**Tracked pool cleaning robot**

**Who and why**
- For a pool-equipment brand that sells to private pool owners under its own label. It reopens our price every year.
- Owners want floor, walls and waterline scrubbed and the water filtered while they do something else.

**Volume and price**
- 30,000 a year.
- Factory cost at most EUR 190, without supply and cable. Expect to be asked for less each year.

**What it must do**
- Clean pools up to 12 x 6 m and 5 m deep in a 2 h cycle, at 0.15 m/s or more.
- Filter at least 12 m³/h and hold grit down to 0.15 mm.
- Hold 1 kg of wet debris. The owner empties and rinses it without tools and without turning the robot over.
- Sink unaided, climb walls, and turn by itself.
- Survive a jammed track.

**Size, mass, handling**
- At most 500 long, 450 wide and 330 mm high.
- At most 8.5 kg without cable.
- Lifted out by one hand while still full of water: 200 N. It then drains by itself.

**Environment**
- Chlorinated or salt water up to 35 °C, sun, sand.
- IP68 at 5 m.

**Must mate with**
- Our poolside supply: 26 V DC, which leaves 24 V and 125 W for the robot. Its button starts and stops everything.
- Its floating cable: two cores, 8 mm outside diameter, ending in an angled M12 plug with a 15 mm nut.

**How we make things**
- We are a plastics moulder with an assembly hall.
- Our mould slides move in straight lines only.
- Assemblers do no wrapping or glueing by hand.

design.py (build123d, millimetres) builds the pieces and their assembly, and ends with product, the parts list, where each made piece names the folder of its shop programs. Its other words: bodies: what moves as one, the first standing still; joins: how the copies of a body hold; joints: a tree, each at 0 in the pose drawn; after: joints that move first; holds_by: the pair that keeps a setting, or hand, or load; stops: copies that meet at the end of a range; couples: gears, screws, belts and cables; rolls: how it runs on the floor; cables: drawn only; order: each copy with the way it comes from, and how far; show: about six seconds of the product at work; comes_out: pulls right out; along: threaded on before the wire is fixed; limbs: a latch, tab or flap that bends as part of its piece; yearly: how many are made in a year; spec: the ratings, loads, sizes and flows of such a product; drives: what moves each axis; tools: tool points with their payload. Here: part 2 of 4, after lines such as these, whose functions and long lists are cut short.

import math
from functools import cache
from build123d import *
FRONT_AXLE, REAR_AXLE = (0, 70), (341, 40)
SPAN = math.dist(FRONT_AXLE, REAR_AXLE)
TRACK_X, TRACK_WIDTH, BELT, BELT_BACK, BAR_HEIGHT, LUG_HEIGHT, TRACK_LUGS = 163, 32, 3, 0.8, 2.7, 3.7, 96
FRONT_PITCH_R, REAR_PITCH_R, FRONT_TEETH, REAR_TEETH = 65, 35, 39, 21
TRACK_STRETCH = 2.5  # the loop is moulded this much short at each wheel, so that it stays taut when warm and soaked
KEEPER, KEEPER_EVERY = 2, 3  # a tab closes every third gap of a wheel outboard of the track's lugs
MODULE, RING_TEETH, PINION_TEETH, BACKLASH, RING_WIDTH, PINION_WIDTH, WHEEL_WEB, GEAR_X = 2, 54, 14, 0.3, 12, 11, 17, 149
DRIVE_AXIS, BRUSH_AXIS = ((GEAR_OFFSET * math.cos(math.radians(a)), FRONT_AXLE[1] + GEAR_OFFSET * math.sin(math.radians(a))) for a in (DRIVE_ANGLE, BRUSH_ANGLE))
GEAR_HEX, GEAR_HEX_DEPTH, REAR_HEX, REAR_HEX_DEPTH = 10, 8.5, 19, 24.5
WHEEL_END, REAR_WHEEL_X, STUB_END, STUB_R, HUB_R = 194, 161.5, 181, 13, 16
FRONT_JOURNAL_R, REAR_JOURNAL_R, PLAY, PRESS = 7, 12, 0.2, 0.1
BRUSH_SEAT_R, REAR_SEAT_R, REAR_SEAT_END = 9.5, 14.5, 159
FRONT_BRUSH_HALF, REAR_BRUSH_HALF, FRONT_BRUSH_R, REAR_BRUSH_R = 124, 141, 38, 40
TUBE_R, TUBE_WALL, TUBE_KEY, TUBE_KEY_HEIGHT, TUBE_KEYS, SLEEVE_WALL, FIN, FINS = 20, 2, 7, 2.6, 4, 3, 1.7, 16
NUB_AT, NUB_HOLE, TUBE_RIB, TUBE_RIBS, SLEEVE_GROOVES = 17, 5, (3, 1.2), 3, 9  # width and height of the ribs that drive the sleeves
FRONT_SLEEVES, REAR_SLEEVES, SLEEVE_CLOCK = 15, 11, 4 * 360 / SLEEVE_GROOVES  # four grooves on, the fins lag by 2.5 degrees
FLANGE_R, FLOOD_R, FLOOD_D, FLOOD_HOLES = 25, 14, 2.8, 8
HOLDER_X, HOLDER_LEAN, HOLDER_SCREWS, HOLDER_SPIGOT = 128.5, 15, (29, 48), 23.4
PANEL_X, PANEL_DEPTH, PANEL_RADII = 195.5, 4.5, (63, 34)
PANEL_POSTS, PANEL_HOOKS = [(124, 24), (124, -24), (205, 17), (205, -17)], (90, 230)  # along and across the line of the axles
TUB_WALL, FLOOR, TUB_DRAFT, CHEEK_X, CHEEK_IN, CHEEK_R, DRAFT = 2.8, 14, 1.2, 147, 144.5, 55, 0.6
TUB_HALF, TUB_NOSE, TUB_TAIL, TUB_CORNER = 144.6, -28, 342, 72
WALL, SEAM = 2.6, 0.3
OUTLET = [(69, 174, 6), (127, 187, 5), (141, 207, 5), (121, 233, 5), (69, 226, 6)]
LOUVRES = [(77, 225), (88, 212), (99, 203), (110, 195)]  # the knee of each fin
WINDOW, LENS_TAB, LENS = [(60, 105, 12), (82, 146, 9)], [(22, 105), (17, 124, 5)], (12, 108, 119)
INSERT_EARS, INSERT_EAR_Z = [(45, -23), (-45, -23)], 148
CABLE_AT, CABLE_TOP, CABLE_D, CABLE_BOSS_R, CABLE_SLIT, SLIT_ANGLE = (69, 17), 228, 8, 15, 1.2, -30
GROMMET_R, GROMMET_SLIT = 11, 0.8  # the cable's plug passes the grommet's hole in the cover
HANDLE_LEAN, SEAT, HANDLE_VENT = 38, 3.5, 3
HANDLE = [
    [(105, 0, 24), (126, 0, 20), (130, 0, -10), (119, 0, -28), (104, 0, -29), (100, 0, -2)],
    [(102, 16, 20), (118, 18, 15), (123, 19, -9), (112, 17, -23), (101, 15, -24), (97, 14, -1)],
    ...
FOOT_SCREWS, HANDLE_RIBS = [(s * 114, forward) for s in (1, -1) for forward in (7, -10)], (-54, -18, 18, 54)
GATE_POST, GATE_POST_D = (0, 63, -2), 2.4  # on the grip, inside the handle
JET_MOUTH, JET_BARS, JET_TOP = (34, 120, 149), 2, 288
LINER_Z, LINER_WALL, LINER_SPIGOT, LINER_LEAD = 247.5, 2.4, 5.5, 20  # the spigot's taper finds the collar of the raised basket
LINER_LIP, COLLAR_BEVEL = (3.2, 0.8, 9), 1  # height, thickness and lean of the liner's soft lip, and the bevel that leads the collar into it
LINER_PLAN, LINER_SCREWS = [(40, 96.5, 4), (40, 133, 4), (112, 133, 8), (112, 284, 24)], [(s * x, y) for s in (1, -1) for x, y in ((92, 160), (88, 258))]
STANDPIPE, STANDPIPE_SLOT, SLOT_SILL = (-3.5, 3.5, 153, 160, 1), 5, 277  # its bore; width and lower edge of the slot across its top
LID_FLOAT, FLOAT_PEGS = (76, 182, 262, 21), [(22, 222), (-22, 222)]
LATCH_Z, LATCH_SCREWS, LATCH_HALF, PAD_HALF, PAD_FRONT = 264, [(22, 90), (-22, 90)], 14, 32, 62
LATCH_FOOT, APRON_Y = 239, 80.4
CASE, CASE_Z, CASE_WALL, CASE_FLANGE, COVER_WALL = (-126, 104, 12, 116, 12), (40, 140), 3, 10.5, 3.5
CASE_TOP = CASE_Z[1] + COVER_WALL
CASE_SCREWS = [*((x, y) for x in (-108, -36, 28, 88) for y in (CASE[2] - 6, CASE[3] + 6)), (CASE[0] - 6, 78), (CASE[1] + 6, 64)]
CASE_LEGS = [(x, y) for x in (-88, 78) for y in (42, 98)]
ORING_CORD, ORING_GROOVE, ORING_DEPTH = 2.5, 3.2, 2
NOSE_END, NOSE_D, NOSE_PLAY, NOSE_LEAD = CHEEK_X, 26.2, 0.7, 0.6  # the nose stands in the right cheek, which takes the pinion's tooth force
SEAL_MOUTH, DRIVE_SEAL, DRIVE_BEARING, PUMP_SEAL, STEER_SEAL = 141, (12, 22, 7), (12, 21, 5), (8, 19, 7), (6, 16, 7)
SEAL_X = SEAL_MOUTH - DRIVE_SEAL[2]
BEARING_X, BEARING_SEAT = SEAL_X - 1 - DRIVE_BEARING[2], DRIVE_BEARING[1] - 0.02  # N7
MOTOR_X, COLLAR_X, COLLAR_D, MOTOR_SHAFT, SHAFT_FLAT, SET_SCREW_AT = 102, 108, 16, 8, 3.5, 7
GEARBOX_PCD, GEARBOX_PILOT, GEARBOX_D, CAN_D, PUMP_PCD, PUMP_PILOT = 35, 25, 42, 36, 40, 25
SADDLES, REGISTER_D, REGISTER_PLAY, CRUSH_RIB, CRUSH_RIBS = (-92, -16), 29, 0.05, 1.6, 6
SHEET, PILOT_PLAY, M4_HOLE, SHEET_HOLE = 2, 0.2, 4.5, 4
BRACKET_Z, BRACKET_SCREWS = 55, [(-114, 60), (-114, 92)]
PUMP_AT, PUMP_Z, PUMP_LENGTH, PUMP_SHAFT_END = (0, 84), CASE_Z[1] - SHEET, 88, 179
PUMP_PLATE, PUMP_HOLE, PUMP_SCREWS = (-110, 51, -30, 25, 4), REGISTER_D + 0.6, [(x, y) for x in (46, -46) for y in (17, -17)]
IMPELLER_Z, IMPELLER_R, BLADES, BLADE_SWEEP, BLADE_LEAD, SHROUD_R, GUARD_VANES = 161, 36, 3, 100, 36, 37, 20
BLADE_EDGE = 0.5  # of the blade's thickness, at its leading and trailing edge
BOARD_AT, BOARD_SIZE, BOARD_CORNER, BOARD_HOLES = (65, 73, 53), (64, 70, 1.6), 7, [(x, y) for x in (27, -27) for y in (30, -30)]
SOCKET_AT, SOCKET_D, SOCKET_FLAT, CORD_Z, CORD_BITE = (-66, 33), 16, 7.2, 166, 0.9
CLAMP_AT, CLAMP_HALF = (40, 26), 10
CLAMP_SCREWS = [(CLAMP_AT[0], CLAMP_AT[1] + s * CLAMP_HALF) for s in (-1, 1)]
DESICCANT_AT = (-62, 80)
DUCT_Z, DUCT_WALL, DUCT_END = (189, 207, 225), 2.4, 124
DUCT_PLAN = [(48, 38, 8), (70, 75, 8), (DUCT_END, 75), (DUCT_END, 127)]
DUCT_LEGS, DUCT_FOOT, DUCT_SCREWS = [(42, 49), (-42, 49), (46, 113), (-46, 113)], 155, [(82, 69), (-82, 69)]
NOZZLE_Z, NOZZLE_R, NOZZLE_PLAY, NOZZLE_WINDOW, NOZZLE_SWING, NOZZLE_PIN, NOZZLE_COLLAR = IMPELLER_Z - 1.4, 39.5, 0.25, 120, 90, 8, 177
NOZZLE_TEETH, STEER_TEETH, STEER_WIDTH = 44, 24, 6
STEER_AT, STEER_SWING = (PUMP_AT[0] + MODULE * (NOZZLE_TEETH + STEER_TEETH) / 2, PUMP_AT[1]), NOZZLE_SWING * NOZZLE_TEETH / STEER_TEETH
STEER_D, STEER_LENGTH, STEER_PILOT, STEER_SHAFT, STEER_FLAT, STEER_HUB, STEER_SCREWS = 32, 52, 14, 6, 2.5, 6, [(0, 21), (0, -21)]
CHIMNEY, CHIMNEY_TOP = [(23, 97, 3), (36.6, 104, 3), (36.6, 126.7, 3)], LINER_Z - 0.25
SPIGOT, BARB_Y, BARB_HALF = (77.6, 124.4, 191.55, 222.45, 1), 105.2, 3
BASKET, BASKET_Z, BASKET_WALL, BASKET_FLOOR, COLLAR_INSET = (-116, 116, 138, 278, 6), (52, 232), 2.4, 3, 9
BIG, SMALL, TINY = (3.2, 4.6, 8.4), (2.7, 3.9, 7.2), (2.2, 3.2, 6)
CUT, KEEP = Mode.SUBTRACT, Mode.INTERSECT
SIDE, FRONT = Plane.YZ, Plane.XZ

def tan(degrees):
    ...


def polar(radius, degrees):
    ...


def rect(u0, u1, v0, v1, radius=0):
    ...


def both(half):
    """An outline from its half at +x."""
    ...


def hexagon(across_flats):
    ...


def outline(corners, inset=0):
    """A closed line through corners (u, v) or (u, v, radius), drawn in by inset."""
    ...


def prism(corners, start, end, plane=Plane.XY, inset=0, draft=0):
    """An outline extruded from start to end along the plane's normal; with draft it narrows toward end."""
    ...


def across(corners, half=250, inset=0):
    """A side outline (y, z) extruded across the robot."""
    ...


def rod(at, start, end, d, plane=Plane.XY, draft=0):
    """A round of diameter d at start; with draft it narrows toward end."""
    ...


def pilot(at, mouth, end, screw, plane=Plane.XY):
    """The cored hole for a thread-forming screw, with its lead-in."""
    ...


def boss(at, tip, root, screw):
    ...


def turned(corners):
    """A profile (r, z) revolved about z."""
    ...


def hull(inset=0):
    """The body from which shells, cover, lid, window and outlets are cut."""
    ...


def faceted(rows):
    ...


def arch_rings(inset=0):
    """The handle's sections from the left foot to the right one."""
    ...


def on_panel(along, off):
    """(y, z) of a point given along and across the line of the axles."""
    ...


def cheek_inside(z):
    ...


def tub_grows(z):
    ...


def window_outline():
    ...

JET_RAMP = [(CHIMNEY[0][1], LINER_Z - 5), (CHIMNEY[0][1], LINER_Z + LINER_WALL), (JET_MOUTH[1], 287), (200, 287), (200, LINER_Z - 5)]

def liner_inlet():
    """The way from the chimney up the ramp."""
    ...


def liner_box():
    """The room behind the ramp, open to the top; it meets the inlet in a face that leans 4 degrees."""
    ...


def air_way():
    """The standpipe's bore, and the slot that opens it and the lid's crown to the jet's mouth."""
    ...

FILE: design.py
def make_lid_liner():
    """Its spigot closes the basket's collar, and its ramp leads the top jet to the lid's mouth.
    A standpipe lets the air out of the basket, so that the robot sinks; the jet's pressure keeps dirt from leaving that way."""
    top, half, last = LINER_Z + LINER_WALL, CHIMNEY[-1][0], JET_MOUTH[2] + 3
    collar = rect(*BASKET[:4], 13)
    with BuildPart() as liner:
        add(prism(both([*CHIMNEY[:2], (half, last, 3)]), top, 290, draft=DRAFT) & across(JET_RAMP))
        add(prism(rect(*STANDPIPE), top, 290, inset=-DUCT_WALL, draft=DRAFT))
        add(liner_box(), mode=CUT)
        add(hull(WALL + 0.15), mode=KEEP)
        add(prism(both(LINER_PLAN), LINER_Z, top))
        add(prism(collar, LINER_Z, LINER_Z - LINER_SPIGOT, inset=COLLAR_INSET + 2.4, draft=LINER_LEAD).cut(prism(collar, LINER_Z, LINER_Z - LINER_SPIGOT, inset=COLLAR_INSET + 5.6, draft=-1)))
        add([prism(rect(-80, 80, y - 1, y + 1), top, top + 7, draft=1) for y in (LID_FLOAT[1] - 1.5, LID_FLOAT[2] + 1.5)])
        add([prism(rect(x - 1, x + 1, 140, 268), top, top + 7, draft=1) for x in (-79, 79)])
        add([rod(at, top, top + 14, 8, draft=DRAFT).cut(rod(at, top, top + 14, 4, draft=-DRAFT)) for at in FLOAT_PEGS])
        add([liner_inlet(), *air_way(), *(rod(at, LINER_Z, top, SMALL[1]) for at in LINER_SCREWS)], mode=CUT)
    return liner.part


def make_lid_lip():
    """Moulded on under the liner, it hugs the basket's collar from outside, also when suction draws the basket down.
    It is drawn as the collar holds it, and leaves the mould leaning 16 degrees."""
    collar, (height, thickness, lean) = rect(*BASKET[:4], 13), LINER_LIP
    with BuildPart() as lip:
        add([prism(collar, LINER_Z, LINER_Z - 0.6, inset=COLLAR_INSET - 2, draft=3), prism(collar, LINER_Z, LINER_Z - height, inset=COLLAR_INSET - 0.3 - thickness, draft=lean)])
        add(prism(collar, LINER_Z, LINER_Z - height, inset=COLLAR_INSET - 0.3, draft=lean), mode=CUT)
    return lip.part


def make_lid_float():
    """Closed-cell foam."""
    half, first, last, height = LID_FLOAT
    with BuildPart() as block:
        add(prism(rect(-half, half, first, last, 10), 0, height, draft=3))
        add([rod(at, 0, height, 7.8, draft=DRAFT) for at in FLOAT_PEGS], mode=CUT)
    return block.part


LATCH_SPRING = [(96, LATCH_Z), (96, LATCH_Z + 2.2), (81.3, LATCH_Z + 2.2, 1.5), (80.8, LATCH_FOOT + 2, 1.5), (75.5, LATCH_FOOT + 2, 1.5), (75, 276), (73.1, 274), (73.5, LATCH_FOOT, 3.3), (82.8, LATCH_FOOT, 3.3), (83.3, LATCH_Z)]
LATCH_PAD = [(75, 276), (PAD_FRONT + 0.3, 270.4), (PAD_FRONT + 0.1, 266.2), (PAD_FRONT - 2, 264.7), (PAD_FRONT - 2, 264.1), (PAD_FRONT + 1, 261), (PAD_FRONT + 2.2, 261), (PAD_FRONT + 2.5, 268.6), (74.8, 273.4)]
LATCH_APRON = [(72, 273), (74.8, 273.6), (75.5, 273.2), (APRON_Y, 273.2), (APRON_Y, 271.7), (72, 271.7)]
GUSSET_X, GUSSET_WALL = 10, 2
LATCH_GUSSETS = [[(82.5, LATCH_FOOT + 4), (84.5, LATCH_FOOT + 4), (95, LATCH_Z - 1.5), (95, LATCH_Z + 0.5), (82.5, LATCH_Z + 0.5)],
                 [(71.8, LATCH_FOOT + 11), (74, LATCH_FOOT + 11), (74, 273.5), (PAD_FRONT + 1.5, 269), (PAD_FRONT + 1.5, 262), (PAD_FRONT + 4, 262)]]  # behind the U, and under the pad


def make_lid_latch():
    """A U spring with a thumb pad; its tongue hooks under the top cover. Two aprons close the slot behind the pad; the air leaves between them.
    Gussets leave only the foot of the U to bend, so that the tongue holds the lid down on the basket's springs."""
    with BuildPart() as latch:
        add([across(profile, 40) & prism(rect(-half, half, 50, 110), 277, LATCH_FOOT - 1, draft=DRAFT) for profile, half in ((LATCH_SPRING, LATCH_HALF), (LATCH_PAD, PAD_HALF))])
        add([prism(LATCH_APRON, s * (LATCH_HALF + 0.5), s * (PAD_HALF - 0.5), SIDE) for s in (1, -1)])
        add(prism(rect(-27, 27, 84, 96, 3), LATCH_Z, LATCH_Z + 2.2))
        add([across(profile) & prism(rect(x - GUSSET_WALL / 2, x + GUSSET_WALL / 2, 50, 110), 277, LATCH_FOOT, draft=DRAFT) for profile in LATCH_GUSSETS for x in (GUSSET_X, -GUSSET_X)])
        fillet(latch.edges(Select.NEW).filter_by(lambda root: root.length > 2 * GUSSET_WALL), GUSSET_WALL / 2)
        with Locations(*((x, y, LATCH_Z + 2.2) for x, y in LATCH_SCREWS)):
            Hole(SMALL[1] / 2, 3)
    return latch.part


def handle_walls():
    """Outer and inner corners of the channel and of the grip, section by section. In front the two meet in a mitre; behind, the grip butts on the channel's wall."""
    channel, grip = [], []
    for outer, inner in zip(arch_rings(), arch_rings(WALL)):
        corner, way = inner[4] - outer[4], (outer[5] - outer[4]).normalized()
        butt = outer[4] + way * corner.dot(corner) / (2 * corner.dot(way))
        channel.append(([*outer[:5], butt], inner[:5]))
        grip.append(([butt, outer[5], outer[0]], [inner[4], inner[5], inner[0]]))
    return channel, grip


def handle_wall(rows):
    return faceted([outer + inner[::-1] for outer, inner in rows])


def handle_vent():
    crown = HANDLE[-1][1][1]
    return rod((0, -3), -crown - 1, WALL + 1 - crown, HANDLE_VENT, FRONT)


def make_handle_front():
    """A flat-faced channel, open toward the grip, with four ribs and two screw bosses in each foot. It floods by the feet and vents at the crown."""
    room, crown = faceted(arch_rings(WALL / 2)), HANDLE[-1][1][1]
    with BuildPart() as handle:
        add(handle_wall(handle_walls()[0]))
        add([rod(at, 0, -crown, BIG[2], FRONT, -DRAFT).cut(pilot(at, 0, -crown, BIG, FRONT)) & room for at in FOOT_SCREWS])
        add([prism(rect(x - 0.7, x + 0.7, -30, 30), 10 - crown, -crown, FRONT, draft=-DRAFT) & room for x in HANDLE_RIBS])
        add(handle_vent(), mode=CUT)
    return handle.part


def make_handle_back():
    """The grip that closes the channel from below; it is welded in along both edges."""
    with BuildPart() as grip:
        add(handle_wall(handle_walls()[1]))
        add(rod(GATE_POST[::2], -GATE_POST[1], -HANDLE[-1][5][1] - WALL / 2, GATE_POST_D, FRONT, -DRAFT))
    return grip.part


def lens_backing():
    """Shuts the lens in from behind."""
    return (prism(both([(LENS_TAB[0][0] - 0.6, LENS[1] - 1), LENS_TAB[1]]), 60, 10, FRONT, -1.8) & hull(WALL + 1.3)).cut(hull(WALL + 3.2))


def make_front_insert():
    plate = both(WINDOW)
    with BuildPart() as insert:
        add(prism(window_outline(), 60, 10, FRONT, 0.2) & hull())
        add(prism(window_outline(), 60, 10, FRONT, -2.5) & hull(WALL + 0.05))
        add(hull(WALL + 2), mode=CUT)
        add(prism(window_outline(), 60, 10, FRONT, 2.4) & hull(2.4), mode=CUT)
        add(lens_backing())
        for x, y in INSERT_EARS:
            add((prism(rect(x - 6, x + 6, plate[1][1] - 1.5, INSERT_EAR_Z + 2.5), 40, 24, FRONT) & hull(WALL + 0.05)).cut(hull(WALL + 2)))
            add(prism(rect(x - 6, x + 6, INSERT_EAR_Z - 0.15, INSERT_EAR_Z + 2.65), 40, -y - 5, FRONT, draft=0.55) & hull(WALL + 1))
            add(prism([(x - 1.95, y - 2, 1.8), (x + 1.95, y - 2, 1.8), (x + 2.1, y + 9), (x - 2.1, y + 9)], INSERT_EAR_Z - 1, INSERT_EAR_Z + 3), mode=CUT)
    return insert.part


def make_lens():
    pane = rect(-LENS[0], LENS[0], *LENS[1:], 3)
    with BuildPart() as lens:
        add(prism(pane, 38, 60, FRONT, -0.07, DRAFT) & hull(0.4))
        add(prism(pane, 60, 10, FRONT, -1.2) & hull(WALL + 0.05))
        add(hull(WALL + 1.2), mode=CUT)
    return lens.part


def louvre(y, z):
    """An L-shaped fin: one leg hangs from the knee, the other runs back and up."""
    return prism([(y, 165), (y + 1.5, 165), (y + 1.5, z - 1.3), (y + 70, z + 10.7), (y + 70, z + 12.2), (y, z, 2)], 160, DUCT_END + 1, SIDE, draft=-DRAFT)


def barb_reliefs():
    """Windows in the outlet's back, through which the mould reaches the barbs."""
    return [prism(rect(BARB_Y - BARB_HALF - 0.3, BARB_Y + BARB_HALF + 0.3, z - way * 0.1, z + way * 1.6), DUCT_END + 3, DUCT_END - 3.2, SIDE, draft=DRAFT) for z, way in ((SPIGOT[2], -1), (SPIGOT[3], 1))]


@cache
def make_left_outlet():
    back = DUCT_END + 1
    with BuildPart() as outlet:
        add((prism(OUTLET, 175, 120, SIDE) & hull(-1.6)).cut(hull(-0.05)))
        add(prism(OUTLET, 160, back, SIDE, 2.35, DRAFT) & hull(-0.8))
        add(prism(rect(*SPIGOT), back, back - 8, SIDE, draft=DRAFT))
        for z, way in ((SPIGOT[2], -1), (SPIGOT[3], 1)):
            add(prism([(back - 7.6, z - way), (back - 7.6, z - way * 0.1), (back - 5, z + way), (back - 4.2, z + way), (back - 4.2, z - way)], BARB_HALF - BARB_Y, -BARB_HALF - BARB_Y, FRONT))
        passage = prism(OUTLET, 175, back + 2, SIDE, 4.1, DRAFT).fuse(prism(rect(*SPIGOT), back - 8, back + 2, SIDE, 1.5, DRAFT), *barb_reliefs())
        add(passage.cut(*(louvre(*knee) & hull() for knee in LOUVRES)), mode=CUT)
    return outlet.part


def make_right_outlet():
    with BuildPart() as outlet:
        add(make_left_outlet())
        mirror(about=SIDE, mode=Mode.REPLACE)
    return outlet.part


def make_grommet():
    """It is slit at the back, and goes on the cable once the plug has passed the cover; a groove lets its barb give."""
    with BuildPart() as grommet:
        add(turned([(CABLE_D / 2, -WALL - 2.5), (GROMMET_R, -WALL - 2.5), (GROMMET_R + 0.7, -WALL), (GROMMET_R, -WALL), (GROMMET_R, 0), (CABLE_BOSS_R - 0.3, 0), (CABLE_BOSS_R - 0.3, 3.4, 2), (CABLE_D / 2, 4.5, 1)]))
        add([prism(rect(-GROMMET_SLIT / 2, GROMMET_SLIT / 2, 0, CABLE_BOSS_R), 0, end, draft=-DRAFT) for end in (6, -6)], mode=CUT)
        add(turned([(CABLE_D / 2 + 2, -WALL - 2.5), (GROMMET_R - 1.8, -WALL - 2.5), (GROMMET_R - 2, 1.5, 1), (CABLE_D / 2 + 2.2, 1.5, 1)]), mode=CUT)
    return grommet.part


# ======== tracks, wheels and brushes
LOOP_FRONT, LOOP_REAR = (FRONT_AXLE[0] + TRACK_STRETCH, FRONT_AXLE[1]), (REAR_AXLE[0] - TRACK_STRETCH, REAR_AXLE[1])
RUN = LOOP_REAR[0] - LOOP_FRONT[0]
TOP_SLOPE = 2 * math.degrees(math.atan2(FRONT_PITCH_R - REAR_PITCH_R, RUN))
REAR_WRAP, FRONT_WRAP = REAR_PITCH_R * math.radians(180 - TOP_SLOPE), FRONT_PITCH_R * math.radians(180 + TOP_SLOPE)
TRACK_PITCH = (2 * RUN + REAR_WRAP + FRONT_WRAP) / TRACK_LUGS
LUG_LENGTH = WHEEL_END - KEEPER - 0.3 - TRACK_X


def on_track(s):
    """(y, z) on the track's pitch line, s behind the front wheel's lowest point, and the angle of the outward normal."""
    if s < RUN:
        return (LOOP_FRONT[0] + s, LOOP_FRONT[1] - FRONT_PITCH_R), -90
    if s < RUN + REAR_WRAP:
        angle, axle, radius, run = math.degrees((s - RUN) / REAR_PITCH_R) - 90, LOOP_REAR, REAR_PITCH_R, 0
    elif s < 2 * RUN + REAR_WRAP:
        angle, axle, radius, run = 90 - TOP_SLOPE, LOOP_REAR, REAR_PITCH_R, s - RUN - REAR_WRAP
    else:
        angle, axle, radius, run = 90 - TOP_SLOPE + math.degrees((s - 2 * RUN - REAR_WRAP) / FRONT_PITCH_R), LOOP_FRONT, FRONT_PITCH_R, 0
    return tuple(a + b + c for a, b, c in zip(axle, polar(radius, angle), polar(run, angle + 90))), angle


def track_station(k):
    """k pitches on from the middle of the rear wheel's wrap."""
    return on_track((RUN + REAR_WRAP / 2 + k * TRACK_PITCH) % (TRACK_LUGS * TRACK_PITCH))


def stadium(front, rear, front_r, rear_r):
    """The outline round two circles."""
    along = math.degrees(math.atan2(rear[1] - front[1], rear[0] - front[0]))
    turn = math.degrees(math.acos((front_r - rear_r) / math.dist(front, rear)))
    ends = [[Vector(centre) + Vector(polar(r, along + a)) for a in angles] for centre, r, angles in ((rear, rear_r, (-turn, 0, turn)), (front, front_r, (turn, 180, -turn)))]
    return Wire([Edge.make_three_point_arc(*ends[0]), Edge.make_line(ends[0][2], ends[1][0]), Edge.make_three_point_arc(*ends[1]), Edge.make_line(ends[1][2], ends[0][0])])


def track_line(out):
    return Face(stadium(LOOP_FRONT, LOOP_REAR, FRONT_PITCH_R + out, REAR_PITCH_R + out))


def make_track():
    """Its lugs stop short of the outer edge, and run between each wheel's flange and keepers."""
    half = BELT / 2
    crest = half + BELT_BACK + BAR_HEIGHT
    with BuildPart() as track:
        with BuildSketch():
            add(track_line(half + BELT_BACK))
            add(track_line(-half), mode=CUT)
            with Locations(*(Location(*track_station(k)) for k in range(0, TRACK_LUGS, 2))):
                add(Face(outline([(0, 6.4), (0, -6.4), (crest, -1.4), (crest, 1.4)])))
        extrude(amount=TRACK_WIDTH)
        with BuildSketch():
            with Locations(*(Location(*track_station(k + 0.5)) for k in range(TRACK_LUGS))):
                add(Face(outline([(0, -2.7), (0, 2.7), (-half - LUG_HEIGHT, 1.5), (-half - LUG_HEIGHT, -1.5)])))
        extrude(amount=LUG_LENGTH, dir=(0, 0, 1))
    return track.part


def gear_outline(teeth, root, tip, thicker, inset):
    """Involute teeth at 20 degrees, the first on +x; each flank is an arc through three points of its involute."""
    pitch_r = MODULE * teeth / 2
    base = pitch_r * math.cos(math.radians(20))
    involute = lambda r: math.sqrt(max(r * r / base**2 - 1, 0)) - math.acos(min(base / r, 1))
    half_angle = lambda r: math.degrees((math.pi * MODULE / 2 + thicker) / (2 * pitch_r) + involute(pitch_r) - involute(r) - inset / r)
    low, edges = max(base, root), []
    for k in range(teeth):
        spot = lambda r, side, n=k: polar(r - inset * (r in (root, tip)), 360 * n / teeth + side * half_angle(r))
        rise, fall = ([spot(r, side) for r in (low, (low + tip) / 2, tip)[::-side]] for side in (-1, 1))
        gap = [fall[2], *([spot(root, 1), spot(root, -1, k + 1)] if low > root else []), spot(low, -1, k + 1)]
        edges += [Edge.make_three_point_arc(*rise), Edge.make_line(rise[2], fall[0]), Edge.make_three_point_arc(*fall), *(Edge.make_line(a, b) for a, b in zip(gap, gap[1:]))]
    return Wire(edges)


def gear(teeth, root, tip, thicker, width):
    return Solid.make_loft([gear_outline(teeth, root, tip, thicker, 0), gear_outline(teeth, root, tip, thicker, width * tan(0.8)).moved(Pos(0, 0, width))], ruled=True)


def spur_gear(teeth, width):
    pitch_r = MODULE * teeth / 2
    return gear(teeth, pitch_r - 1.25 * MODULE, pitch_r + MODULE, -BACKLASH / 2, width)


def sprocket_radii(pitch_r):
    return pitch_r - BELT / 2 - LUG_HEIGHT - 0.6, pitch_r - BELT / 2


def sprocket(teeth, pitch_r, start, end):
    """The rim whose teeth stand between the track's lugs; the gaps that carry a keeper are filled here."""
    root, tip = sprocket_radii(pitch_r)
    flanks = ((root, -2), (tip, -1.5), (tip, 1.5), (root, 2))
    corners = [polar(r, 360 * k / teeth + math.degrees(w / r)) for k in range(teeth) for r, w in flanks[k % KEEPER_EVERY == 1:4 - (k % KEEPER_EVERY == 0)]]
    return prism(corners, start, end, draft=DRAFT)


def keeper_gaps(teeth, pitch_r, end):
    """The gaps under the keepers, which the mould reaches through the flange."""
    root, tip = sprocket_radii(pitch_r)
    step = 180 / teeth
    gap = [polar(r, s * (step - math.degrees(w / r))) for r, w, s in ((root + 0.4, 2, -1), (tip + 2, 1.3, -1), (tip + 2, 1.3, 1), (root + 0.4, 2, 1))]
    return [prism(gap, end - KEEPER, 0, draft=-DRAFT).rotate(Axis.Z, (2 * k + 1) * step) for k in range(0, teeth, KEEPER_EVERY)]


def make_pinion():
    with BuildPart() as pinion:
        add(spur_gear(PINION_TEETH, PINION_WIDTH))
        add(prism(hexagon(GEAR_HEX + 0.25), 0, GEAR_HEX_DEPTH, draft=DRAFT), mode=CUT)
        spokes = [prism(rect(-10, 10, -0.7, 0.7), 0, GEAR_HEX_DEPTH, draft=-1).rotate(Axis.Z, 60 * k) for k in range(3)]
        add(turned([(7.1, 0), (9.3, 0), (9.1, GEAR_HEX_DEPTH), (7.3, GEAR_HEX_DEPTH)]).cut(*spokes), mode=CUT)
        add(rod((0, 0), GEAR_HEX_DEPTH, PINION_WIDTH, BIG[1]), mode=CUT)
    return pinion.part


def wheel_windows():
    window = [(*polar(26, -19), 3), (*polar(47, -29), 3), (*polar(50, 0), 40), (*polar(47, 29), 3), (*polar(26, 19), 3)]
    return [prism(window, WHEEL_WEB - 1, WHEEL_WEB + 4).rotate(Axis.Z, 45 + 90 * k) for k in range(4)]


def make_front_wheel():
    """Four spokes, track teeth outside and the ring gear inside."""
    ring_r, web, width, hub_end = MODULE * RING_TEETH / 2, WHEEL_WEB, WHEEL_END - GEAR_X, STUB_END - GEAR_X - 0.3
    flange = RING_WIDTH + 2
    with BuildPart() as wheel:
        add(sprocket(FRONT_TEETH, FRONT_PITCH_R, flange, width))
        add(turned([(0, flange), (56, flange), (56.6, width), (0, width)]), mode=CUT)
        add(turned([(HUB_R, web), (48.5, web), (50.5, RING_WIDTH), (50.5, 0), (58.8, 0), (59, RING_WIDTH - 0.3), (62.5, RING_WIDTH - 0.3), (62.5, flange), (52.4, flange), (50.1, web + 2.5), (HUB_R, web + 2.5)]))
        add(gear(RING_TEETH, ring_r - 1.4, ring_r + 1.25 * MODULE, BACKLASH / 2, RING_WIDTH), mode=CUT)
        with PolarLocations(0, 4):
            add([prism(rect(HUB_R + 1, 57, v - 1.1, v + 1.1), flange, hub_end - 3, draft=DRAFT).cut(turned([(0, 0), (52, 0), (49, web + 1), (0, web + 1)])) for v in (-5, 5)])
        add(turned([(0, 2.3), (HUB_R + 2.8, 2.3), (HUB_R + 3, web + 1), (HUB_R + 2.8, hub_end), (0, hub_end)]))
        add(rod((0, 0), 2, hub_end, 2 * (HUB_R + PLAY), draft=DRAFT), mode=CUT)
        add([*wheel_windows(), *keeper_gaps(FRONT_TEETH, FRONT_PITCH_R, width)], mode=CUT)
    return wheel.part


def make_front_bushing():
    length = STUB_END - CHEEK_X
    with BuildPart() as bushing:
        add([rod((0, 0), 0, 4, 2 * HUB_R + 6, draft=3), rod((0, 0), 4, length, 2 * HUB_R, draft=DRAFT)])
        add(turned([(STUB_R + 2.6, 0), (HUB_R + 3.5, 0), (HUB_R + 3.5, 1.8), (STUB_R + 2.6, 1.8)]).cut(prism(rect(-30, 30, -2, 2), 0, 2)), mode=CUT)
        add([prism(rect(x - 1.1, x + 1.1, -2, 2), 0, -1.5) for x in (-17, 17)])
        add(rod((0, 0), 0, length, 2 * STUB_R + 0.35, draft=DRAFT), mode=CUT)
    return bushing.part


def make_wheel_disc():
    """Keyed in the stub's two pockets, it keeps the front wheel on."""
    with BuildPart() as disc:
        add(turned([(BIG[1] / 2, 0), (HUB_R + 3.5, 0), (HUB_R + 3.5, 2.5, 1), (BIG[1] / 2, 2.5)]))
        add([prism(rect(s * 1.4, s * 3.6, t * 5, t * 9), 0, -2.5) for s in (1, -1) for t in (1, -1)])
    return disc.part


def make_rear_wheel():
    width, web, flange = WHEEL_END - REAR_WHEEL_X, REAR_HEX_DEPTH, TRACK_X - REAR_WHEEL_X
    with BuildPart() as wheel:
        add([sprocket(REAR_TEETH, REAR_PITCH_R, flange, width), rod((0, 0), 0, flange, 65)])
        add(turned([(0, web + 2.5), (26.3, web + 2.5, 1.3), (26.5, width), (0, width)]), mode=CUT)
        hub = prism(hexagon(REAR_HEX + 5), 0, web, draft=-DRAFT).fuse(*(prism(rect(12, 28, -0.9, 0.9), 0, web, draft=-DRAFT).rotate(Axis.Z, 30 + 60 * k) for k in range(6)))
        add(turned([(0, 0), (26.7, 0), (26.4, web, 1.3), (0, web)]).cut(hub), mode=CUT)
        add([prism(hexagon(REAR_HEX + 0.15), 0, web, draft=DRAFT), rod((0, 0), web, width, BIG[1]), *keeper_gaps(REAR_TEETH, REAR_PITCH_R, width)], mode=CUT)
    return wheel.part


def tube_plug():
    """Four segments that go into the brush tube between its keys; two of them snap into its holes. The tube floods through the flange."""
    bore = TUBE_R - TUBE_WALL
    with BuildPart() as plug:
        add(turned([(bore - 2.4, 0), (bore + 0.03, 0), (bore + 0.03, -3), (bore - 0.25, -21), (bore - 0.9, -22), (bore - 2.15, -22)]))
        with PolarLocations(0, TUBE_KEYS, 45):
            add(prism(rect(10, 25, -TUBE_KEY / 2 - 0.05, TUBE_KEY / 2 + 0.05), 0, -22, draft=-DRAFT), mode=CUT)
        add([rod((0, 0), 0, 2.5, 2 * FLANGE_R), *(rod((0, -NUB_AT), s * (bore - 0.6), s * (bore + 0.6), NUB_HOLE + 0.3, SIDE, 20) for s in (1, -1))])
        with PolarLocations(FLOOD_R, FLOOD_HOLES, 180 / FLOOD_HOLES):
            add(rod((0, 0), 0, 2.5, FLOOD_D, draft=-3), mode=CUT)
    return plug.part


def make_rear_adapter():
    shoulder = REAR_WHEEL_X - REAR_BRUSH_HALF
    end = shoulder + REAR_HEX_DEPTH
    with BuildPart() as adapter:
        add([tube_plug(), rod((0, 0), 2.5, shoulder, 2 * REAR_JOURNAL_R, draft=DRAFT), prism(hexagon(REAR_HEX), shoulder, end, draft=DRAFT)])
        add([rod((0, 0), 0, shoulder - 2.5, 2 * REAR_JOURNAL_R - 5.5, draft=DRAFT), pilot((0, 0), end, end - 15, BIG), rod((0, 0), shoulder - 3, end - 15, 4.6, draft=1)], mode=CUT)
        add([rod(polar(6.3, 60 * k), end, shoulder, 3.8, draft=DRAFT) for k in range(6)], mode=CUT)
    return adapter.part


def make_rear_bushing():
    """Its flange lies at z = 0 on the arm's seat; two ribs stand in the seat's keyhole."""
    length = REAR_SEAT_END - CHEEK_IN + 0.5
    with BuildPart() as bushing:
        add([rod((0, 0), 0, 2, 2 * REAR_SEAT_R + 6), rod((0, 0), 0, -length, 2 * REAR_SEAT_R + PRESS, draft=DRAFT)])
        add([prism(rect(5, 11.5, s * (REAR_JOURNAL_R - 1.8), s * (REAR_JOURNAL_R + 0.45)), 0, -length, draft=DRAFT) for s in (1, -1)])
        add(rod((0, 0), -length, 2, 2 * (REAR_JOURNAL_R + PLAY), draft=DRAFT), mode=CUT)
    return bushing.part


def make_idle_adapter():
    end = HOLDER_X + 13 - FRONT_BRUSH_HALF
    with BuildPart() as adapter:
        add([tube_plug(), rod((0, 0), 2.5, end, 2 * FRONT_JOURNAL_R, draft=DRAFT)])
        add(rod((0, 0), 0, end - 2.5, 2 * FRONT_JOURNAL_R - 5.5, draft=DRAFT), mode=CUT)
    return adapter.part


def make_drive_adapter():
    shoulder = GEAR_X - FRONT_BRUSH_HALF
    end = shoulder + GEAR_HEX_DEPTH
    with BuildPart() as adapter:
        add([tube_plug(), rod((0, 0), 2.5, shoulder, 2 * FRONT_JOURNAL_R, draft=DRAFT), prism(hexagon(GEAR_HEX + 0.15), shoulder, end, draft=DRAFT)])
        add([rod((0, 0), 0, shoulder - 2.5, 2 * FRONT_JOURNAL_R - 5.5, draft=DRAFT), pilot((0, 0), end, shoulder - 3, BIG)], mode=CUT)
    return adapter.part


def bushing_key(play=0):
    return prism(rect(FRONT_JOURNAL_R + 1, BRUSH_SEAT_R + 0.85 + play, -1.1 - play, 1.1 + play), 0, 12, draft=DRAFT)


def make_brush_bushing():
    """Its flange lies at z = 0 on the holder's inner face."""
    with BuildPart() as bushing:
        add([rod((0, 0), 0, -1.6, 2 * BRUSH_SEAT_R + 5), rod((0, 0), 0, 12, 2 * BRUSH_SEAT_R + PRESS, draft=DRAFT), bushing_key()])
        add(rod((0, 0), -1.6, 12, 2 * (FRONT_JOURNAL_R + PLAY), draft=DRAFT), mode=CUT)
    return bushing.part


HOLDER_CUP, HOLDER_ARM, HOLDER_END = 34, [(0, -13.5), (58, -11, 3), (58, 11, 3), (0, 13.5)], CHEEK_X - HOLDER_X
HOLDER_STEPS, HOLDER_SLOT = [(-5, 3), (27, 3, 2), (41, -3.5, 3), (65, -1), (65, 25), (-5, 25)], (14, 36, 7, 12, 1)  # (along the arm, z)


def holder_body(inset=0):
    arm = prism(HOLDER_ARM, 17, -5, inset=inset, draft=1) & prism(HOLDER_STEPS, -20, 20, FRONT, inset)
    return rod((0, 0), 17, inset, HOLDER_CUP - 2 * inset, draft=1).fuse(arm)


def holder_slots():
    return [prism(rect(*HOLDER_SLOT), s * 8, s * 40, FRONT, draft=-1) for s in (1, -1)]


def make_brush_holder():
    """A cup for the bushing, and a slotted clip along +x that steps in to a head and is screwed to the cheek; one piece serves both sides.
    Its spigot lies at the end of the cheek's slot, which sets the gear's distance and takes the tooth force."""
    foot = cheek_inside(BRUSH_AXIS[1]) - HOLDER_X
    with BuildPart() as holder:
        add(holder_body())
        add([holder_body(2.4).cut(*(boss((reach, 0), 17, -4, SMALL) for reach in HOLDER_SCREWS)), *holder_slots()], mode=CUT)
        split(bisect_by=Plane((0, 0, foot - 0.05), z_dir=(tan(DRAFT), 0, 1)), keep=Keep.BOTTOM)
        add(rod((0, 0), HOLDER_END, 0, HOLDER_SPIGOT, draft=-DRAFT))
        add([rod((0, 0), 0, HOLDER_END, 2 * BRUSH_SEAT_R, draft=DRAFT), bushing_key(0.1)], mode=CUT)
    return holder.part


def brush_tube(half):
    """Its keys stand proud inside for the adapters, and three ribs outside drive the sleeves."""
    with BuildPart() as tube:
        with BuildSketch():
            Circle(TUBE_R)
            Circle(TUBE_R - TUBE_WALL, mode=CUT)
            with PolarLocations(TUBE_R - TUBE_WALL - TUBE_KEY_HEIGHT, TUBE_KEYS, 45):
                Rectangle(TUBE_KEY_HEIGHT + TUBE_WALL / 2, TUBE_KEY, align=(Align.MIN, Align.CENTER))
            with PolarLocations(TUBE_R, TUBE_RIBS, 90):
                Rectangle(2 * TUBE_RIB[1], TUBE_RIB[0])
        extrude(amount=half, both=True)
        add([rod((0, s * (half - NUB_AT)), -TUBE_R, TUBE_R, NUB_HOLE, SIDE) for s in (1, -1)], mode=CUT)
    return tube.part


def make_front_tube():
    return brush_tube(FRONT_BRUSH_HALF)


def make_rear_tube():
    return brush_tube(REAR_BRUSH_HALF)


def sleeve(length, radius):
    """One finger's width of a brush: a closed band that is stretched over the tube, keyed on its ribs and shut in by the adapters' flanges."""
    half, (rib, rib_height) = length / 2, TUBE_RIB
    with BuildPart() as band:
        add(rod((0, 0), -half, half, 2 * (TUBE_R + SLEEVE_WALL), draft=DRAFT))
        with PolarLocations(0, FINS, 180 / FINS):
            add(prism(rect(TUBE_R + 1, radius, -FIN / 2, FIN / 2), 0.5 - half, half - 0.5, draft=DRAFT))
        add(rod((0, 0), -half, half, 2 * TUBE_R, draft=DRAFT), mode=CUT)
        with PolarLocations(0, SLEEVE_GROOVES, 90):
            add(prism(rect(TUBE_R - 2, TUBE_R + rib_height, -rib / 2, rib / 2), half, -half, draft=-DRAFT), mode=CUT)
    return band.part

def sleeve_row(half, count):
    """x of each sleeve from right to left, and how many places it lies from the middle."""
    return [((k - count // 2) * 2 * half / count, abs(k - count // 2)) for k in range(count)]


def make_front_sleeve():
    return sleeve(2 * FRONT_BRUSH_HALF / FRONT_SLEEVES, FRONT_BRUSH_R)


def make_rear_sleeve():
    return sleeve(2 * REAR_BRUSH_HALF / REAR_SLEEVES, REAR_BRUSH_R)


def panel_body(steps):
    """steps: how far in from the rim, and how high."""
    return Solid.make_loft([stadium((0, 0), (SPAN, 0), PANEL_RADII[0] - inset, PANEL_RADII[1] - inset).moved(Pos(0, 0, z)) for inset, z in steps], ruled=True)


def hook_reach(along):
    """z of the tub's inner face at a hook."""
    return TUB_HALF - TUB_WALL + tub_grows(on_panel(along, -5)[1]) - PANEL_X - 0.05


def make_side_panel():
    """A cover with a flat rim and a raised field, on four posts and two hooks; x runs from the front axle to the rear one."""
    inner, foot = PANEL_DEPTH - 2.3, CHEEK_X - PANEL_X
    with BuildPart() as panel:
        add(panel_body([(0, 0), (0.3, 1.2), (1.4, 2), (8, 2.2), (11, 4), (14, PANEL_DEPTH)]))
        add(panel_body([(8.8, 0), (11.8, 1.8), (14.5, inner)]), mode=CUT)
        add([rod(at, foot, inner, 11, draft=-DRAFT).cut(rod(at, foot, inner, 7.8, draft=DRAFT)) for at in PANEL_POSTS])
        add([prism(rect(70, 290, v - 0.8, v + 0.8), inner, -0.5) for v in (-8.5, 8.5)])
        for along, way in zip(PANEL_HOOKS, (-1, 1)):
            catch, face = hook_reach(along), along + way * 2.5
            add(prism(rect(face + way * 0.9, face - way * 3, -5.9, 5.9), inner, catch - 4, draft=0.92))
            add(prism([(face - way, catch), (face + way * 0.9, catch), (face + way * 0.9, catch - 0.8), (face - way * 0.2, catch - 4), (face - way, catch - 4)], -4.5, 4.5, FRONT))
    return panel.part


def make_side_float():
    """Closed-cell foam on the right side panel's posts, which trims the gearmotor's weight."""
    with BuildPart() as block:
        add(prism([(99, -42, 8), (220, -32, 8), (220, 32, 8), (99, 42, 8)], -1, -14, draft=2))
        add([rod(at, -1, -14, 11.6, draft=DRAFT) for at in PANEL_POSTS], mode=CUT)
    return block.part


# ======== motor unit
def case_body(inset=0):
    chamfer = [(CASE[2] - 3, 160), (CASE[2] - 3, 79), (28, CASE_Z[0]), (140, CASE_Z[0]), (140, 160)]
    return prism(rect(*CASE), CASE_Z[1] + inset, CASE_Z[0], inset=inset, draft=1) & across(chamfer, inset=inset)


def nose_bore():
    """The shaft comes in from outside with its bearing on it, then the seal; each stops on a shoulder."""
    return [rod(DRIVE_AXIS, -SEAL_MOUTH, -NOSE_END, DRIVE_SEAL[1] + 1, SIDE, -DRAFT),
            rod(DRIVE_AXIS, -SEAL_MOUTH, -SEAL_MOUTH + 0.6, DRIVE_SEAL[1] + 1, SIDE, 45), rod(DRIVE_AXIS, -SEAL_MOUTH, -SEAL_X, DRIVE_SEAL[1], SIDE),
            rod(DRIVE_AXIS, -SEAL_X, -BEARING_X, BEARING_SEAT, SIDE), rod(DRIVE_AXIS, -BEARING_X, CASE[0] + 6, 19, SIDE, 1)]


def saddle(x, d):
    """A seat in line with the nose, in which the gearmotor lies."""
    rib = prism(rect(x - 1.4, x + 1.4, CASE[2], DRIVE_AXIS[0] + d / 2 + 3), CASE_Z[0], DRIVE_AXIS[1] - 4, draft=DRAFT)
    return rib.cut(rod(DRIVE_AXIS, x - 2, x + 2, d, SIDE))


def make_motor_case():
    low, top = CASE_Z
    floor = low + CASE_WALL
    with BuildPart() as case:
        add(case_body())
        add([Solid.make_loft([outline(rect(*CASE), 1).moved(Pos(0, 0, top - 4.2)), outline(rect(*CASE), -CASE_FLANGE).moved(Pos(0, 0, top - 3.8))], ruled=True), prism(rect(*CASE), top - 3.8, top, inset=-CASE_FLANGE, draft=2)])
        add([rod(DRIVE_AXIS, NOSE_LEAD - NOSE_END, CASE[0] + 3, NOSE_D, SIDE, -1), rod(DRIVE_AXIS, NOSE_LEAD - NOSE_END, -NOSE_END, NOSE_D, SIDE, 45)])
        add([rod(at, top - 15, top - 2, SMALL[2], draft=-1) for at in CASE_SCREWS])
        add([boss(at, FLOOR + TUB_WALL, low, BIG) for at in CASE_LEGS])
        posts = [boss(at, BRACKET_Z, floor, SMALL) for at in BRACKET_SCREWS] + [boss((BOARD_AT[0] + x, BOARD_AT[1] + y), BOARD_AT[2], floor, TINY) for x, y in BOARD_HOLES]
        posts += [saddle(SADDLES[0], GEARBOX_D + REGISTER_PLAY), saddle(SADDLES[1], CAN_D + PLAY)]
        pocket = rect(DESICCANT_AT[0] - 17, DESICCANT_AT[0] + 17, DESICCANT_AT[1] - 27, DESICCANT_AT[1] + 27, 4)
        add(case_body(CASE_WALL).cut(*posts, prism(pocket, floor, floor + 6, draft=1).cut(prism(pocket, floor, floor + 6, inset=1.8, draft=-1))), mode=CUT)
        add(prism(rect(*CASE), top, top - ORING_DEPTH, inset=-ORING_GROOVE / 2).cut(prism(rect(*CASE), top, top - ORING_DEPTH, inset=ORING_GROOVE / 2)), mode=CUT)
        add([*nose_bore(), *(pilot(at, top, top - 13, SMALL) for at in CASE_SCREWS)], mode=CUT)
    return case.part


def around(centre, spots):
    return [(centre[0] + x, centre[1] + y) for x, y in spots]


SEAL_Z = CASE_TOP
MOTOR_SCREWS = around(PUMP_AT, PUMP_SCREWS) + around(STEER_AT, STEER_SCREWS)


def socket_flat():
    return prism(rect(SOCKET_FLAT, SOCKET_D, -SOCKET_D, SOCKET_D), -20, 0)


def make_motor_cover():
    """It carries the pump and the steering motor, each centred under its seal by its pilot, the pump's between crush ribs; their screws end in blind domes.
    A ring of vanes guards the impeller's inlet and bears the nozzle; a post keeps the gearmotor's tail in its saddle."""
    top, tail, can_top = CASE_Z[1], (SADDLES[1], DRIVE_AXIS[0]), DRIVE_AXIS[1] + CAN_D / 2 + PLAY
    with BuildPart() as cover:
        add(prism(rect(*CASE), top, CASE_TOP, inset=-CASE_FLANGE, draft=2))
        add(prism(rect(*CASE), top, top - 3, inset=CASE_WALL + 0.3, draft=5).cut(prism(rect(*CASE), top, top - 3, inset=CASE_WALL + 2.3)))
        add(rod(PUMP_AT, top, PUMP_Z + 0.2, REGISTER_D).cut(rod(PUMP_AT, top, PUMP_Z, PUMP_PILOT + CRUSH_RIB / 2)))
        with Locations(PUMP_AT), PolarLocations((PUMP_PILOT + CRUSH_RIB - PRESS) / 2, CRUSH_RIBS):
            add(rod((0, 0), top, PUMP_Z + 0.2, CRUSH_RIB, draft=5))
        add(rod(tail, top, can_top, 11, draft=DRAFT).cut(rod(tail, top, can_top, 6, draft=-DRAFT)))
        add([*(rod(at, CASE_TOP, top + 11.5, SMALL[2] + 0.4, draft=1) for at in MOTOR_SCREWS), *(rod(at, CASE_TOP, CASE_TOP + 3, 16, draft=5) for at in bolt_circle(PUMP_PCD, PUMP_AT))])
        for at, (bore, outside, width) in ((PUMP_AT, PUMP_SEAL), (STEER_AT, STEER_SEAL)):
            add(rod(at, SEAL_Z + width, CASE_TOP, outside + 6, draft=-1))
            add([rod(at, SEAL_Z + width, SEAL_Z, outside), rod(at, SEAL_Z + width, SEAL_Z + width - 0.6, outside + 1, draft=45), rod(at, SEAL_Z, top, bore + 2)], mode=CUT)
        add([*(pilot(at, top, top + 9, SMALL) for at in MOTOR_SCREWS), *(rod(at, top, CASE_TOP, 9, draft=2) for at in bolt_circle(PUMP_PCD, PUMP_AT))], mode=CUT)
        add([rod(STEER_AT, top, top + 1.7, STEER_PILOT + REGISTER_PLAY), rod(STEER_AT, top, top + 0.5, STEER_PILOT + 0.8, draft=45)], mode=CUT)
        add([boss(at, DUCT_FOOT, CASE_TOP, SMALL) for at in DUCT_LEGS])
        add([boss(at, CORD_Z - 2, CASE_TOP, SMALL) for at in CLAMP_SCREWS])
        add(prism(around(CLAMP_AT, [corner[:2] for corner in rect(-1.3, 1.3, 2.5 - CLAMP_HALF, CLAMP_HALF - 2.5)]), CASE_TOP, CORD_Z - CABLE_D / 2 + CORD_BITE, draft=DRAFT))
        add([prism(rect(x + s * 2.5, x + s * 8, y - 1.2, y + 1.2), CASE_TOP, CORD_Z - 8, draft=1) for x, y in CLAMP_SCREWS for s in (1, -1)])
        add([prism(rect(x - 1.2, x + 1.2, CASE[2] + 2, CASE[3] - 2), CASE_TOP, CASE_TOP + 5, draft=2) for x in (-118, -94, 84, 98)])
        with Locations(PUMP_AT), PolarLocations(SHROUD_R + 1.5, GUARD_VANES, 180 / GUARD_VANES):
            add(prism(rect(-2.5, 2.5, -1.2, 1.2, 1), CASE_TOP, NOZZLE_Z - 0.05, draft=1))
        add(rod(SOCKET_AT, CASE_TOP, top, SOCKET_D + 0.4, draft=1).cut(socket_flat().moved(Pos(SOCKET_AT[0] + 0.1, SOCKET_AT[1], CASE_TOP))), mode=CUT)
        add([rod(at, CASE_TOP, top, SMALL[1]) for at in CASE_SCREWS], mode=CUT)
    return cover.part


def make_case_seal():
    """The O-ring as it lies in its groove, drawn unsqueezed."""
    path = outline(rect(*CASE))
    with BuildPart() as ring:
        with BuildSketch(Plane(path @ 0, z_dir=path % 0)):
            Circle(ORING_CORD / 2)
        sweep(path=path)
    return ring.part


def bolt_circle(pcd, centre=(0, 0)):
    return [tuple(c + p for c, p in zip(centre, polar(pcd / 2, 45 + 90 * k))) for k in range(4)]


BRACKET_PLATE = [(100, BRACKET_Z + 4), (100, 76, 3), (60, 103, 3), (18.5, 103, 3), (18.5, 70, 3), (25, BRACKET_Z + 4, 2)]
BRACKET_FOOT = (-120, 52, 100, 2)


def make_motor_bracket():
    face, (toe, first, last, corner) = -MOTOR_X, BRACKET_FOOT
    with BuildPart() as bracket:
        add(prism(BRACKET_PLATE, face, face - SHEET, SIDE))
        knee = [(toe, BRACKET_Z), (face, BRACKET_Z, 2 * SHEET), (face, BRACKET_Z + 8), (face - SHEET, BRACKET_Z + 8), (face - SHEET, BRACKET_Z + SHEET, SHEET), (toe, BRACKET_Z + SHEET)]
        add(prism(knee, -first, -last, FRONT) & prism(rect(toe, 0, first, last, corner), BRACKET_Z, BRACKET_Z + 8))
        add([rod(DRIVE_AXIS, face, face - SHEET, GEARBOX_PILOT + PILOT_PLAY, SIDE), *(rod(at, face, face - SHEET, M4_HOLE, SIDE) for at in bolt_circle(GEARBOX_PCD, DRIVE_AXIS))], mode=CUT)
        add([rod(at, BRACKET_Z, BRACKET_Z + SHEET, SHEET_HOLE) for at in BRACKET_SCREWS], mode=CUT)
    return bracket.part


def make_pump_plate():
    """It lies flat under the cover, and spreads the pump motor's heat to the water above."""
    with BuildPart() as plate:
        with BuildSketch():
            add(Face(outline(rect(*PUMP_PLATE))))
            Circle(PUMP_HOLE / 2, mode=CUT)
            with Locations(*bolt_circle(PUMP_PCD)):
                Circle(M4_HOLE / 2, mode=CUT)
            with Locations(*PUMP_SCREWS):
                Circle(SHEET_HOLE / 2, mode=CUT)
        extrude(amount=SHEET)
    return plate.part


SHAFT_COLLAR, SHAFT_SHOULDER, SHAFT_BORE, SHAFT_TAP, SHAFT_CHAMFER = BEARING_X - COLLAR_X, GEAR_X - COLLAR_X, 16, (9, 13), 0.8
SHAFT_END = SHAFT_SHOULDER + GEAR_HEX_DEPTH
SEAT_END, LAND_D, LAND_END = SHAFT_COLLAR + DRIVE_BEARING[2] + 0.5, DRIVE_SEAL[0] - 0.06, SHAFT_SHOULDER - 4
NECK_AT, NECK_D, CORNERS_D = SHAFT_SHOULDER - 1.3, GEAR_HEX - 0.1, 11.2


def make_drive_shaft():
    """A coupling for the gearmotor, the seat of bearing 6801, and a hexagon for the pinion.
    The seal's land is smaller than the seat, so that the bearing passes it freely, and has a 20 degree lead-in for the lips."""
    r, collar = DRIVE_BEARING[0] / 2, COLLAR_D / 2
    with BuildPart() as shaft:
        add(turned([(0, 0), (collar - 0.5, 0), (collar, 0.5), (collar, SHAFT_COLLAR - SHAFT_CHAMFER), (collar - SHAFT_CHAMFER, SHAFT_COLLAR), (r, SHAFT_COLLAR),
                    (r, SEAT_END), (LAND_D / 2, SEAT_END + 0.5), (LAND_D / 2, LAND_END), (NECK_D / 2, NECK_AT), (CORNERS_D / 2, SHAFT_SHOULDER),
                    (CORNERS_D / 2, SHAFT_END - SHAFT_CHAMFER), (CORNERS_D / 2 - SHAFT_CHAMFER, SHAFT_END), (0, SHAFT_END)]))
        add(rod((0, 0), NECK_AT, SHAFT_END, COLLAR_D).cut(prism(hexagon(GEAR_HEX), NECK_AT, SHAFT_END)), mode=CUT)
        add([rod((0, 0), 0, SHAFT_BORE, MOTOR_SHAFT), rod((0, 0), 0, 0.5, MOTOR_SHAFT + 1, draft=45)], mode=CUT)
        add([rod((0, 0), SHAFT_END, SHAFT_END - SHAFT_TAP[0], 4), rod((0, 0), SHAFT_END, SHAFT_END - SHAFT_TAP[1], 3.3), rod((0, SET_SCREW_AT), 0, collar, 4, SIDE)], mode=CUT)
    return shaft.part


def make_gearmotor():
    """A 42 mm planetary gearhead on a 36 mm motor; its face lies at z = 0."""
    with BuildPart() as motor:
        add(turned([(0, -102), (6, -102), (6, -100), (CAN_D / 2, -100, 2), (CAN_D / 2, -44), (GEARBOX_D / 2, -44), (GEARBOX_D / 2, 0), (GEARBOX_PILOT / 2, 0), (GEARBOX_PILOT / 2, SHEET), (0, SHEET)]))
        add([prism(rect(s * 11 - 1.4, s * 11 + 1.4, -0.4, 0.4), -100, -105) for s in (1, -1)])
        add([rod((0, 0), SHEET, -20, MOTOR_SHAFT + 0.04), *(rod(at, 0, -9, 4) for at in bolt_circle(GEARBOX_PCD))], mode=CUT)
    return motor.part


def motor_shaft(start, flat_from, end, d=MOTOR_SHAFT, flat=SHAFT_FLAT):
    with BuildPart() as shaft:
        add(turned([(0, start), (d / 2 - 0.01, start), (d / 2 - 0.01, end - 0.5), (d / 2 - 0.5, end), (0, end)]))
        add(prism(rect(flat, 6, -5, 5), flat_from, end), mode=CUT)
    return shaft.part


def make_gearmotor_shaft():
    return motor_shaft(-20, 7, 20)


def make_pump_motor():
    """The 52 mm can with its windings, driver and end shields; its face lies at z = 0."""
    with BuildPart() as motor:
        add(turned([(0, -PUMP_LENGTH - 3), (9, -PUMP_LENGTH - 3), (9, -PUMP_LENGTH), (26, -PUMP_LENGTH, 2), (26, 0, 1), (PUMP_PILOT / 2, 0), (PUMP_PILOT / 2, SHEET), (0, SHEET)]))
        add([prism(rect(25, 30, s * 5 - 1.4, s * 5 + 1.4), -66, -65.2) for s in (1, -1)])
        add([rod((0, 0), SHEET, -76, MOTOR_SHAFT + 0.04), rod((0, 0), -11, -62, 35), *(rod(at, 0, -9, 4) for at in bolt_circle(PUMP_PCD))], mode=CUT)
    return motor.part


def make_pump_rotor():
    end = PUMP_SHAFT_END - PUMP_Z
    with BuildPart() as rotor:
        add([motor_shaft(-76, IMPELLER_Z - PUMP_Z - 1, end), rod((0, 0), -13, -52, 34), rod((0, 0), -52, -61, 16)])
        add(rod((0, 0), end, end - 10, 4), mode=CUT)
    return rotor.part


STEER_END = NOZZLE_Z + STEER_WIDTH - 2 - CASE_Z[1]


def make_steering_motor():
    """A servo gearmotor with its driver, a sensor on its output and a flange with two ears; its face lies at z = 0."""
    with BuildPart() as motor:
        add([rod((0, 0), 0, -STEER_LENGTH, STEER_D), rod((0, 0), 0, 1.5, STEER_PILOT), prism(rect(-6, 6, STEER_SCREWS[1][1] - 4.5, STEER_SCREWS[0][1] + 4.5, 4), 0, -SHEET)])
        add([prism(rect(x - 1, x + 1, -0.4, 0.4), -STEER_LENGTH, -STEER_LENGTH - 3) for x in (-3, 0, 3)])
        add([rod((0, 0), 1.5, -18, STEER_SHAFT + 0.04), *(rod(at, 0, -SHEET, SHEET_HOLE) for at in STEER_SCREWS)], mode=CUT)
    return motor.part


def make_steering_shaft():
    with BuildPart() as shaft:
        add(motor_shaft(-18, NOZZLE_Z - STEER_HUB - 1 - CASE_Z[1], STEER_END, STEER_SHAFT, STEER_FLAT))
        add(rod((0, 0), STEER_END, STEER_END - 8, 3), mode=CUT)
    return shaft.part


def make_steering_pinion():
    """A rim on a web, and a hub that hangs on the shaft's flat."""
    web, rim = STEER_WIDTH - 2, MODULE * STEER_TEETH / 2 - 1.25 * MODULE - 2
    with BuildPart() as pinion:
        add(spur_gear(STEER_TEETH, STEER_WIDTH))
        add(rod((0, 0), 0, web, 2 * rim, draft=2), mode=CUT)
        add(rod((0, 0), web, -STEER_HUB, STEER_SHAFT + 5, draft=1))
        add(rod((0, 0), -STEER_HUB, web, STEER_SHAFT + 0.25, draft=DRAFT).cut(prism([(STEER_FLAT + 0.12, -STEER_HUB), (5, -STEER_HUB), (5, web), (STEER_FLAT + 0.01, web)], -5, 5, FRONT)), mode=CUT)
        add(rod((0, 0), web, STEER_WIDTH, 3.4), mode=CUT)
    return pinion.part


def lip_seal(bore, outside, width):
    with BuildPart() as seal:
        r, big = bore / 2, outside / 2
        add(turned([(big, 0), (big, width), (big - 1.3, width), (big - 1.3, 1.3), (r + 1.6, 1.3), (r + 1.8, width - 1), (r + 0.6, width - 1), (r - 0.1, width - 2.4), (r + 0.6, 1.6), (r - 0.05, 0.4), (r + 0.6, 0)]))
    return seal.part


HUB_TOP = PUMP_SHAFT_END - IMPELLER_Z + 2.5


def blade(under, over, tip=IMPELLER_R, spare=0, edge=1):
    """One helical blade, from under to over about its middle surface; it thins to edge times that at both ends."""
    def section(angle):
        z, taper = 3.5 + BLADE_LEAD * angle / 360, 1 - (1 - edge) * (2 * angle / BLADE_SWEEP - 1) ** 2
        return Wire.make_polygon([(*polar(r, -angle), z + dz * taper) for r, dz in ((6, under), (tip, under), (tip, over), (6, over))])
    return Solid.make_loft([section(-spare + (BLADE_SWEEP + 2 * spare) * k / 8) for k in range(9)])


def make_impeller():
    depth = PUMP_SHAFT_END - IMPELLER_Z
    with BuildPart() as impeller:
        add(turned([(0, 0), (7.3, 0), (7.5, HUB_TOP / 2), (7.3, HUB_TOP, 1.5), (0, HUB_TOP)]))
        with PolarLocations(0, BLADES):
            add(blade(-1, 1, edge=BLADE_EDGE))
        add(rod((0, 0), 0, depth, MOTOR_SHAFT + 0.4, draft=DRAFT).cut(prism([(SHAFT_FLAT + 0.2, 0), (6, 0), (6, depth), (SHAFT_FLAT + 0.01, depth)], -5, 5, FRONT)), mode=CUT)
        add(rod((0, 0), depth, HUB_TOP, 4.4), mode=CUT)
    return impeller.part


NOZZLE_ROOF = DUCT_Z[2] - DUCT_WALL - 0.3 - NOZZLE_Z


def nozzle_window():
    """It faces +y, and opens the nozzle's wall and roof."""
    edge = 90 - NOZZLE_WINDOW / 2
    return prism([polar(14, edge), polar(60, edge), polar(60, 90), polar(60, 180 - edge), polar(14, 180 - edge)], DUCT_Z[0] + DUCT_WALL - NOZZLE_Z, NOZZLE_ROOF + 10, inset=0.8, draft=-3)


def make_nozzle():
    """The impeller's shroud, with a gear at its foot and a hood that turns in the duct. Its window faces the chimney, or either side outlet."""
    with BuildPart() as nozzle:
        add([spur_gear(NOZZLE_TEETH, STEER_WIDTH), rod((0, 0), 0, NOZZLE_ROOF, 2 * NOZZLE_R, draft=DRAFT)])
        add([rod((0, 0), NOZZLE_ROOF, NOZZLE_ROOF + 0.2, NOZZLE_PIN + 4), rod((0, 0), NOZZLE_ROOF, NOZZLE_ROOF + 5, NOZZLE_PIN, draft=DRAFT), rod((0, 0), NOZZLE_ROOF + 5, NOZZLE_ROOF + 5.8, NOZZLE_PIN - 0.1, draft=40)])
        add([rod((0, 0), 0, NOZZLE_ROOF - 2.2, 2 * SHROUD_R + 0.4, draft=DRAFT), rod((0, 0), 0, 2, 2 * SHROUD_R + 3, draft=40), rod((0, 0), NOZZLE_ROOF - 2.2, NOZZLE_ROOF + 3.8, NOZZLE_PIN - 4, draft=2)], mode=CUT)
        add(nozzle_window(), mode=CUT)
    return nozzle.part


def nozzle_room(z):
    """The radius that the duct leaves free at this height."""
    return NOZZLE_R + NOZZLE_PLAY - (z - NOZZLE_Z) * tan(DRAFT)


def duct_body(end, inset=0):
    """Half of the T between the impeller and the two side outlets, from its parting to the level end."""
    plan = [*DUCT_PLAN[:2], *((x + 2 * inset, y) for x, y in DUCT_PLAN[2:])]
    return prism(both(plan), DUCT_Z[1], end + math.copysign(inset, DUCT_Z[1] - end), inset=inset, draft=DRAFT)


def barb_windows(end):
    return [prism(rect(s * (DUCT_END - 7), s * (DUCT_END - 3), BARB_Y - BARB_HALF - 0.4, BARB_Y + BARB_HALF + 0.4), end + math.copysign(3, DUCT_Z[1] - end), end, draft=1) for s in (1, -1)]


def port_walls(end):
    """Four walls from the nozzle to the duct's front and back, which part the chimney's port from the two side ports."""
    walls, edge = [], 90 - NOZZLE_WINDOW / 2
    for angle, wall in ((edge, DUCT_PLAN[3][1]), (edge - NOZZLE_SWING, DUCT_PLAN[0][1])):
        x, y = polar(45, angle)
        spoke = prism(rect(nozzle_room(end), 45.6, -1.1, 1.1), end, DUCT_Z[1], draft=DRAFT).rotate(Axis.Z, angle)
        walls.append(spoke.fuse(prism(rect(x - 1.1, x + 1.1, y - math.copysign(0.6, y), wall - PUMP_AT[1]), end, DUCT_Z[1], draft=DRAFT)).moved(Pos(*PUMP_AT)))
    return walls + [wall.mirror(SIDE) for wall in walls]


def leg_pockets():
    return [rod(at, DUCT_FOOT + 2.5, DUCT_Z[0] + 3, 7.6, draft=-DRAFT) for at in DUCT_LEGS]
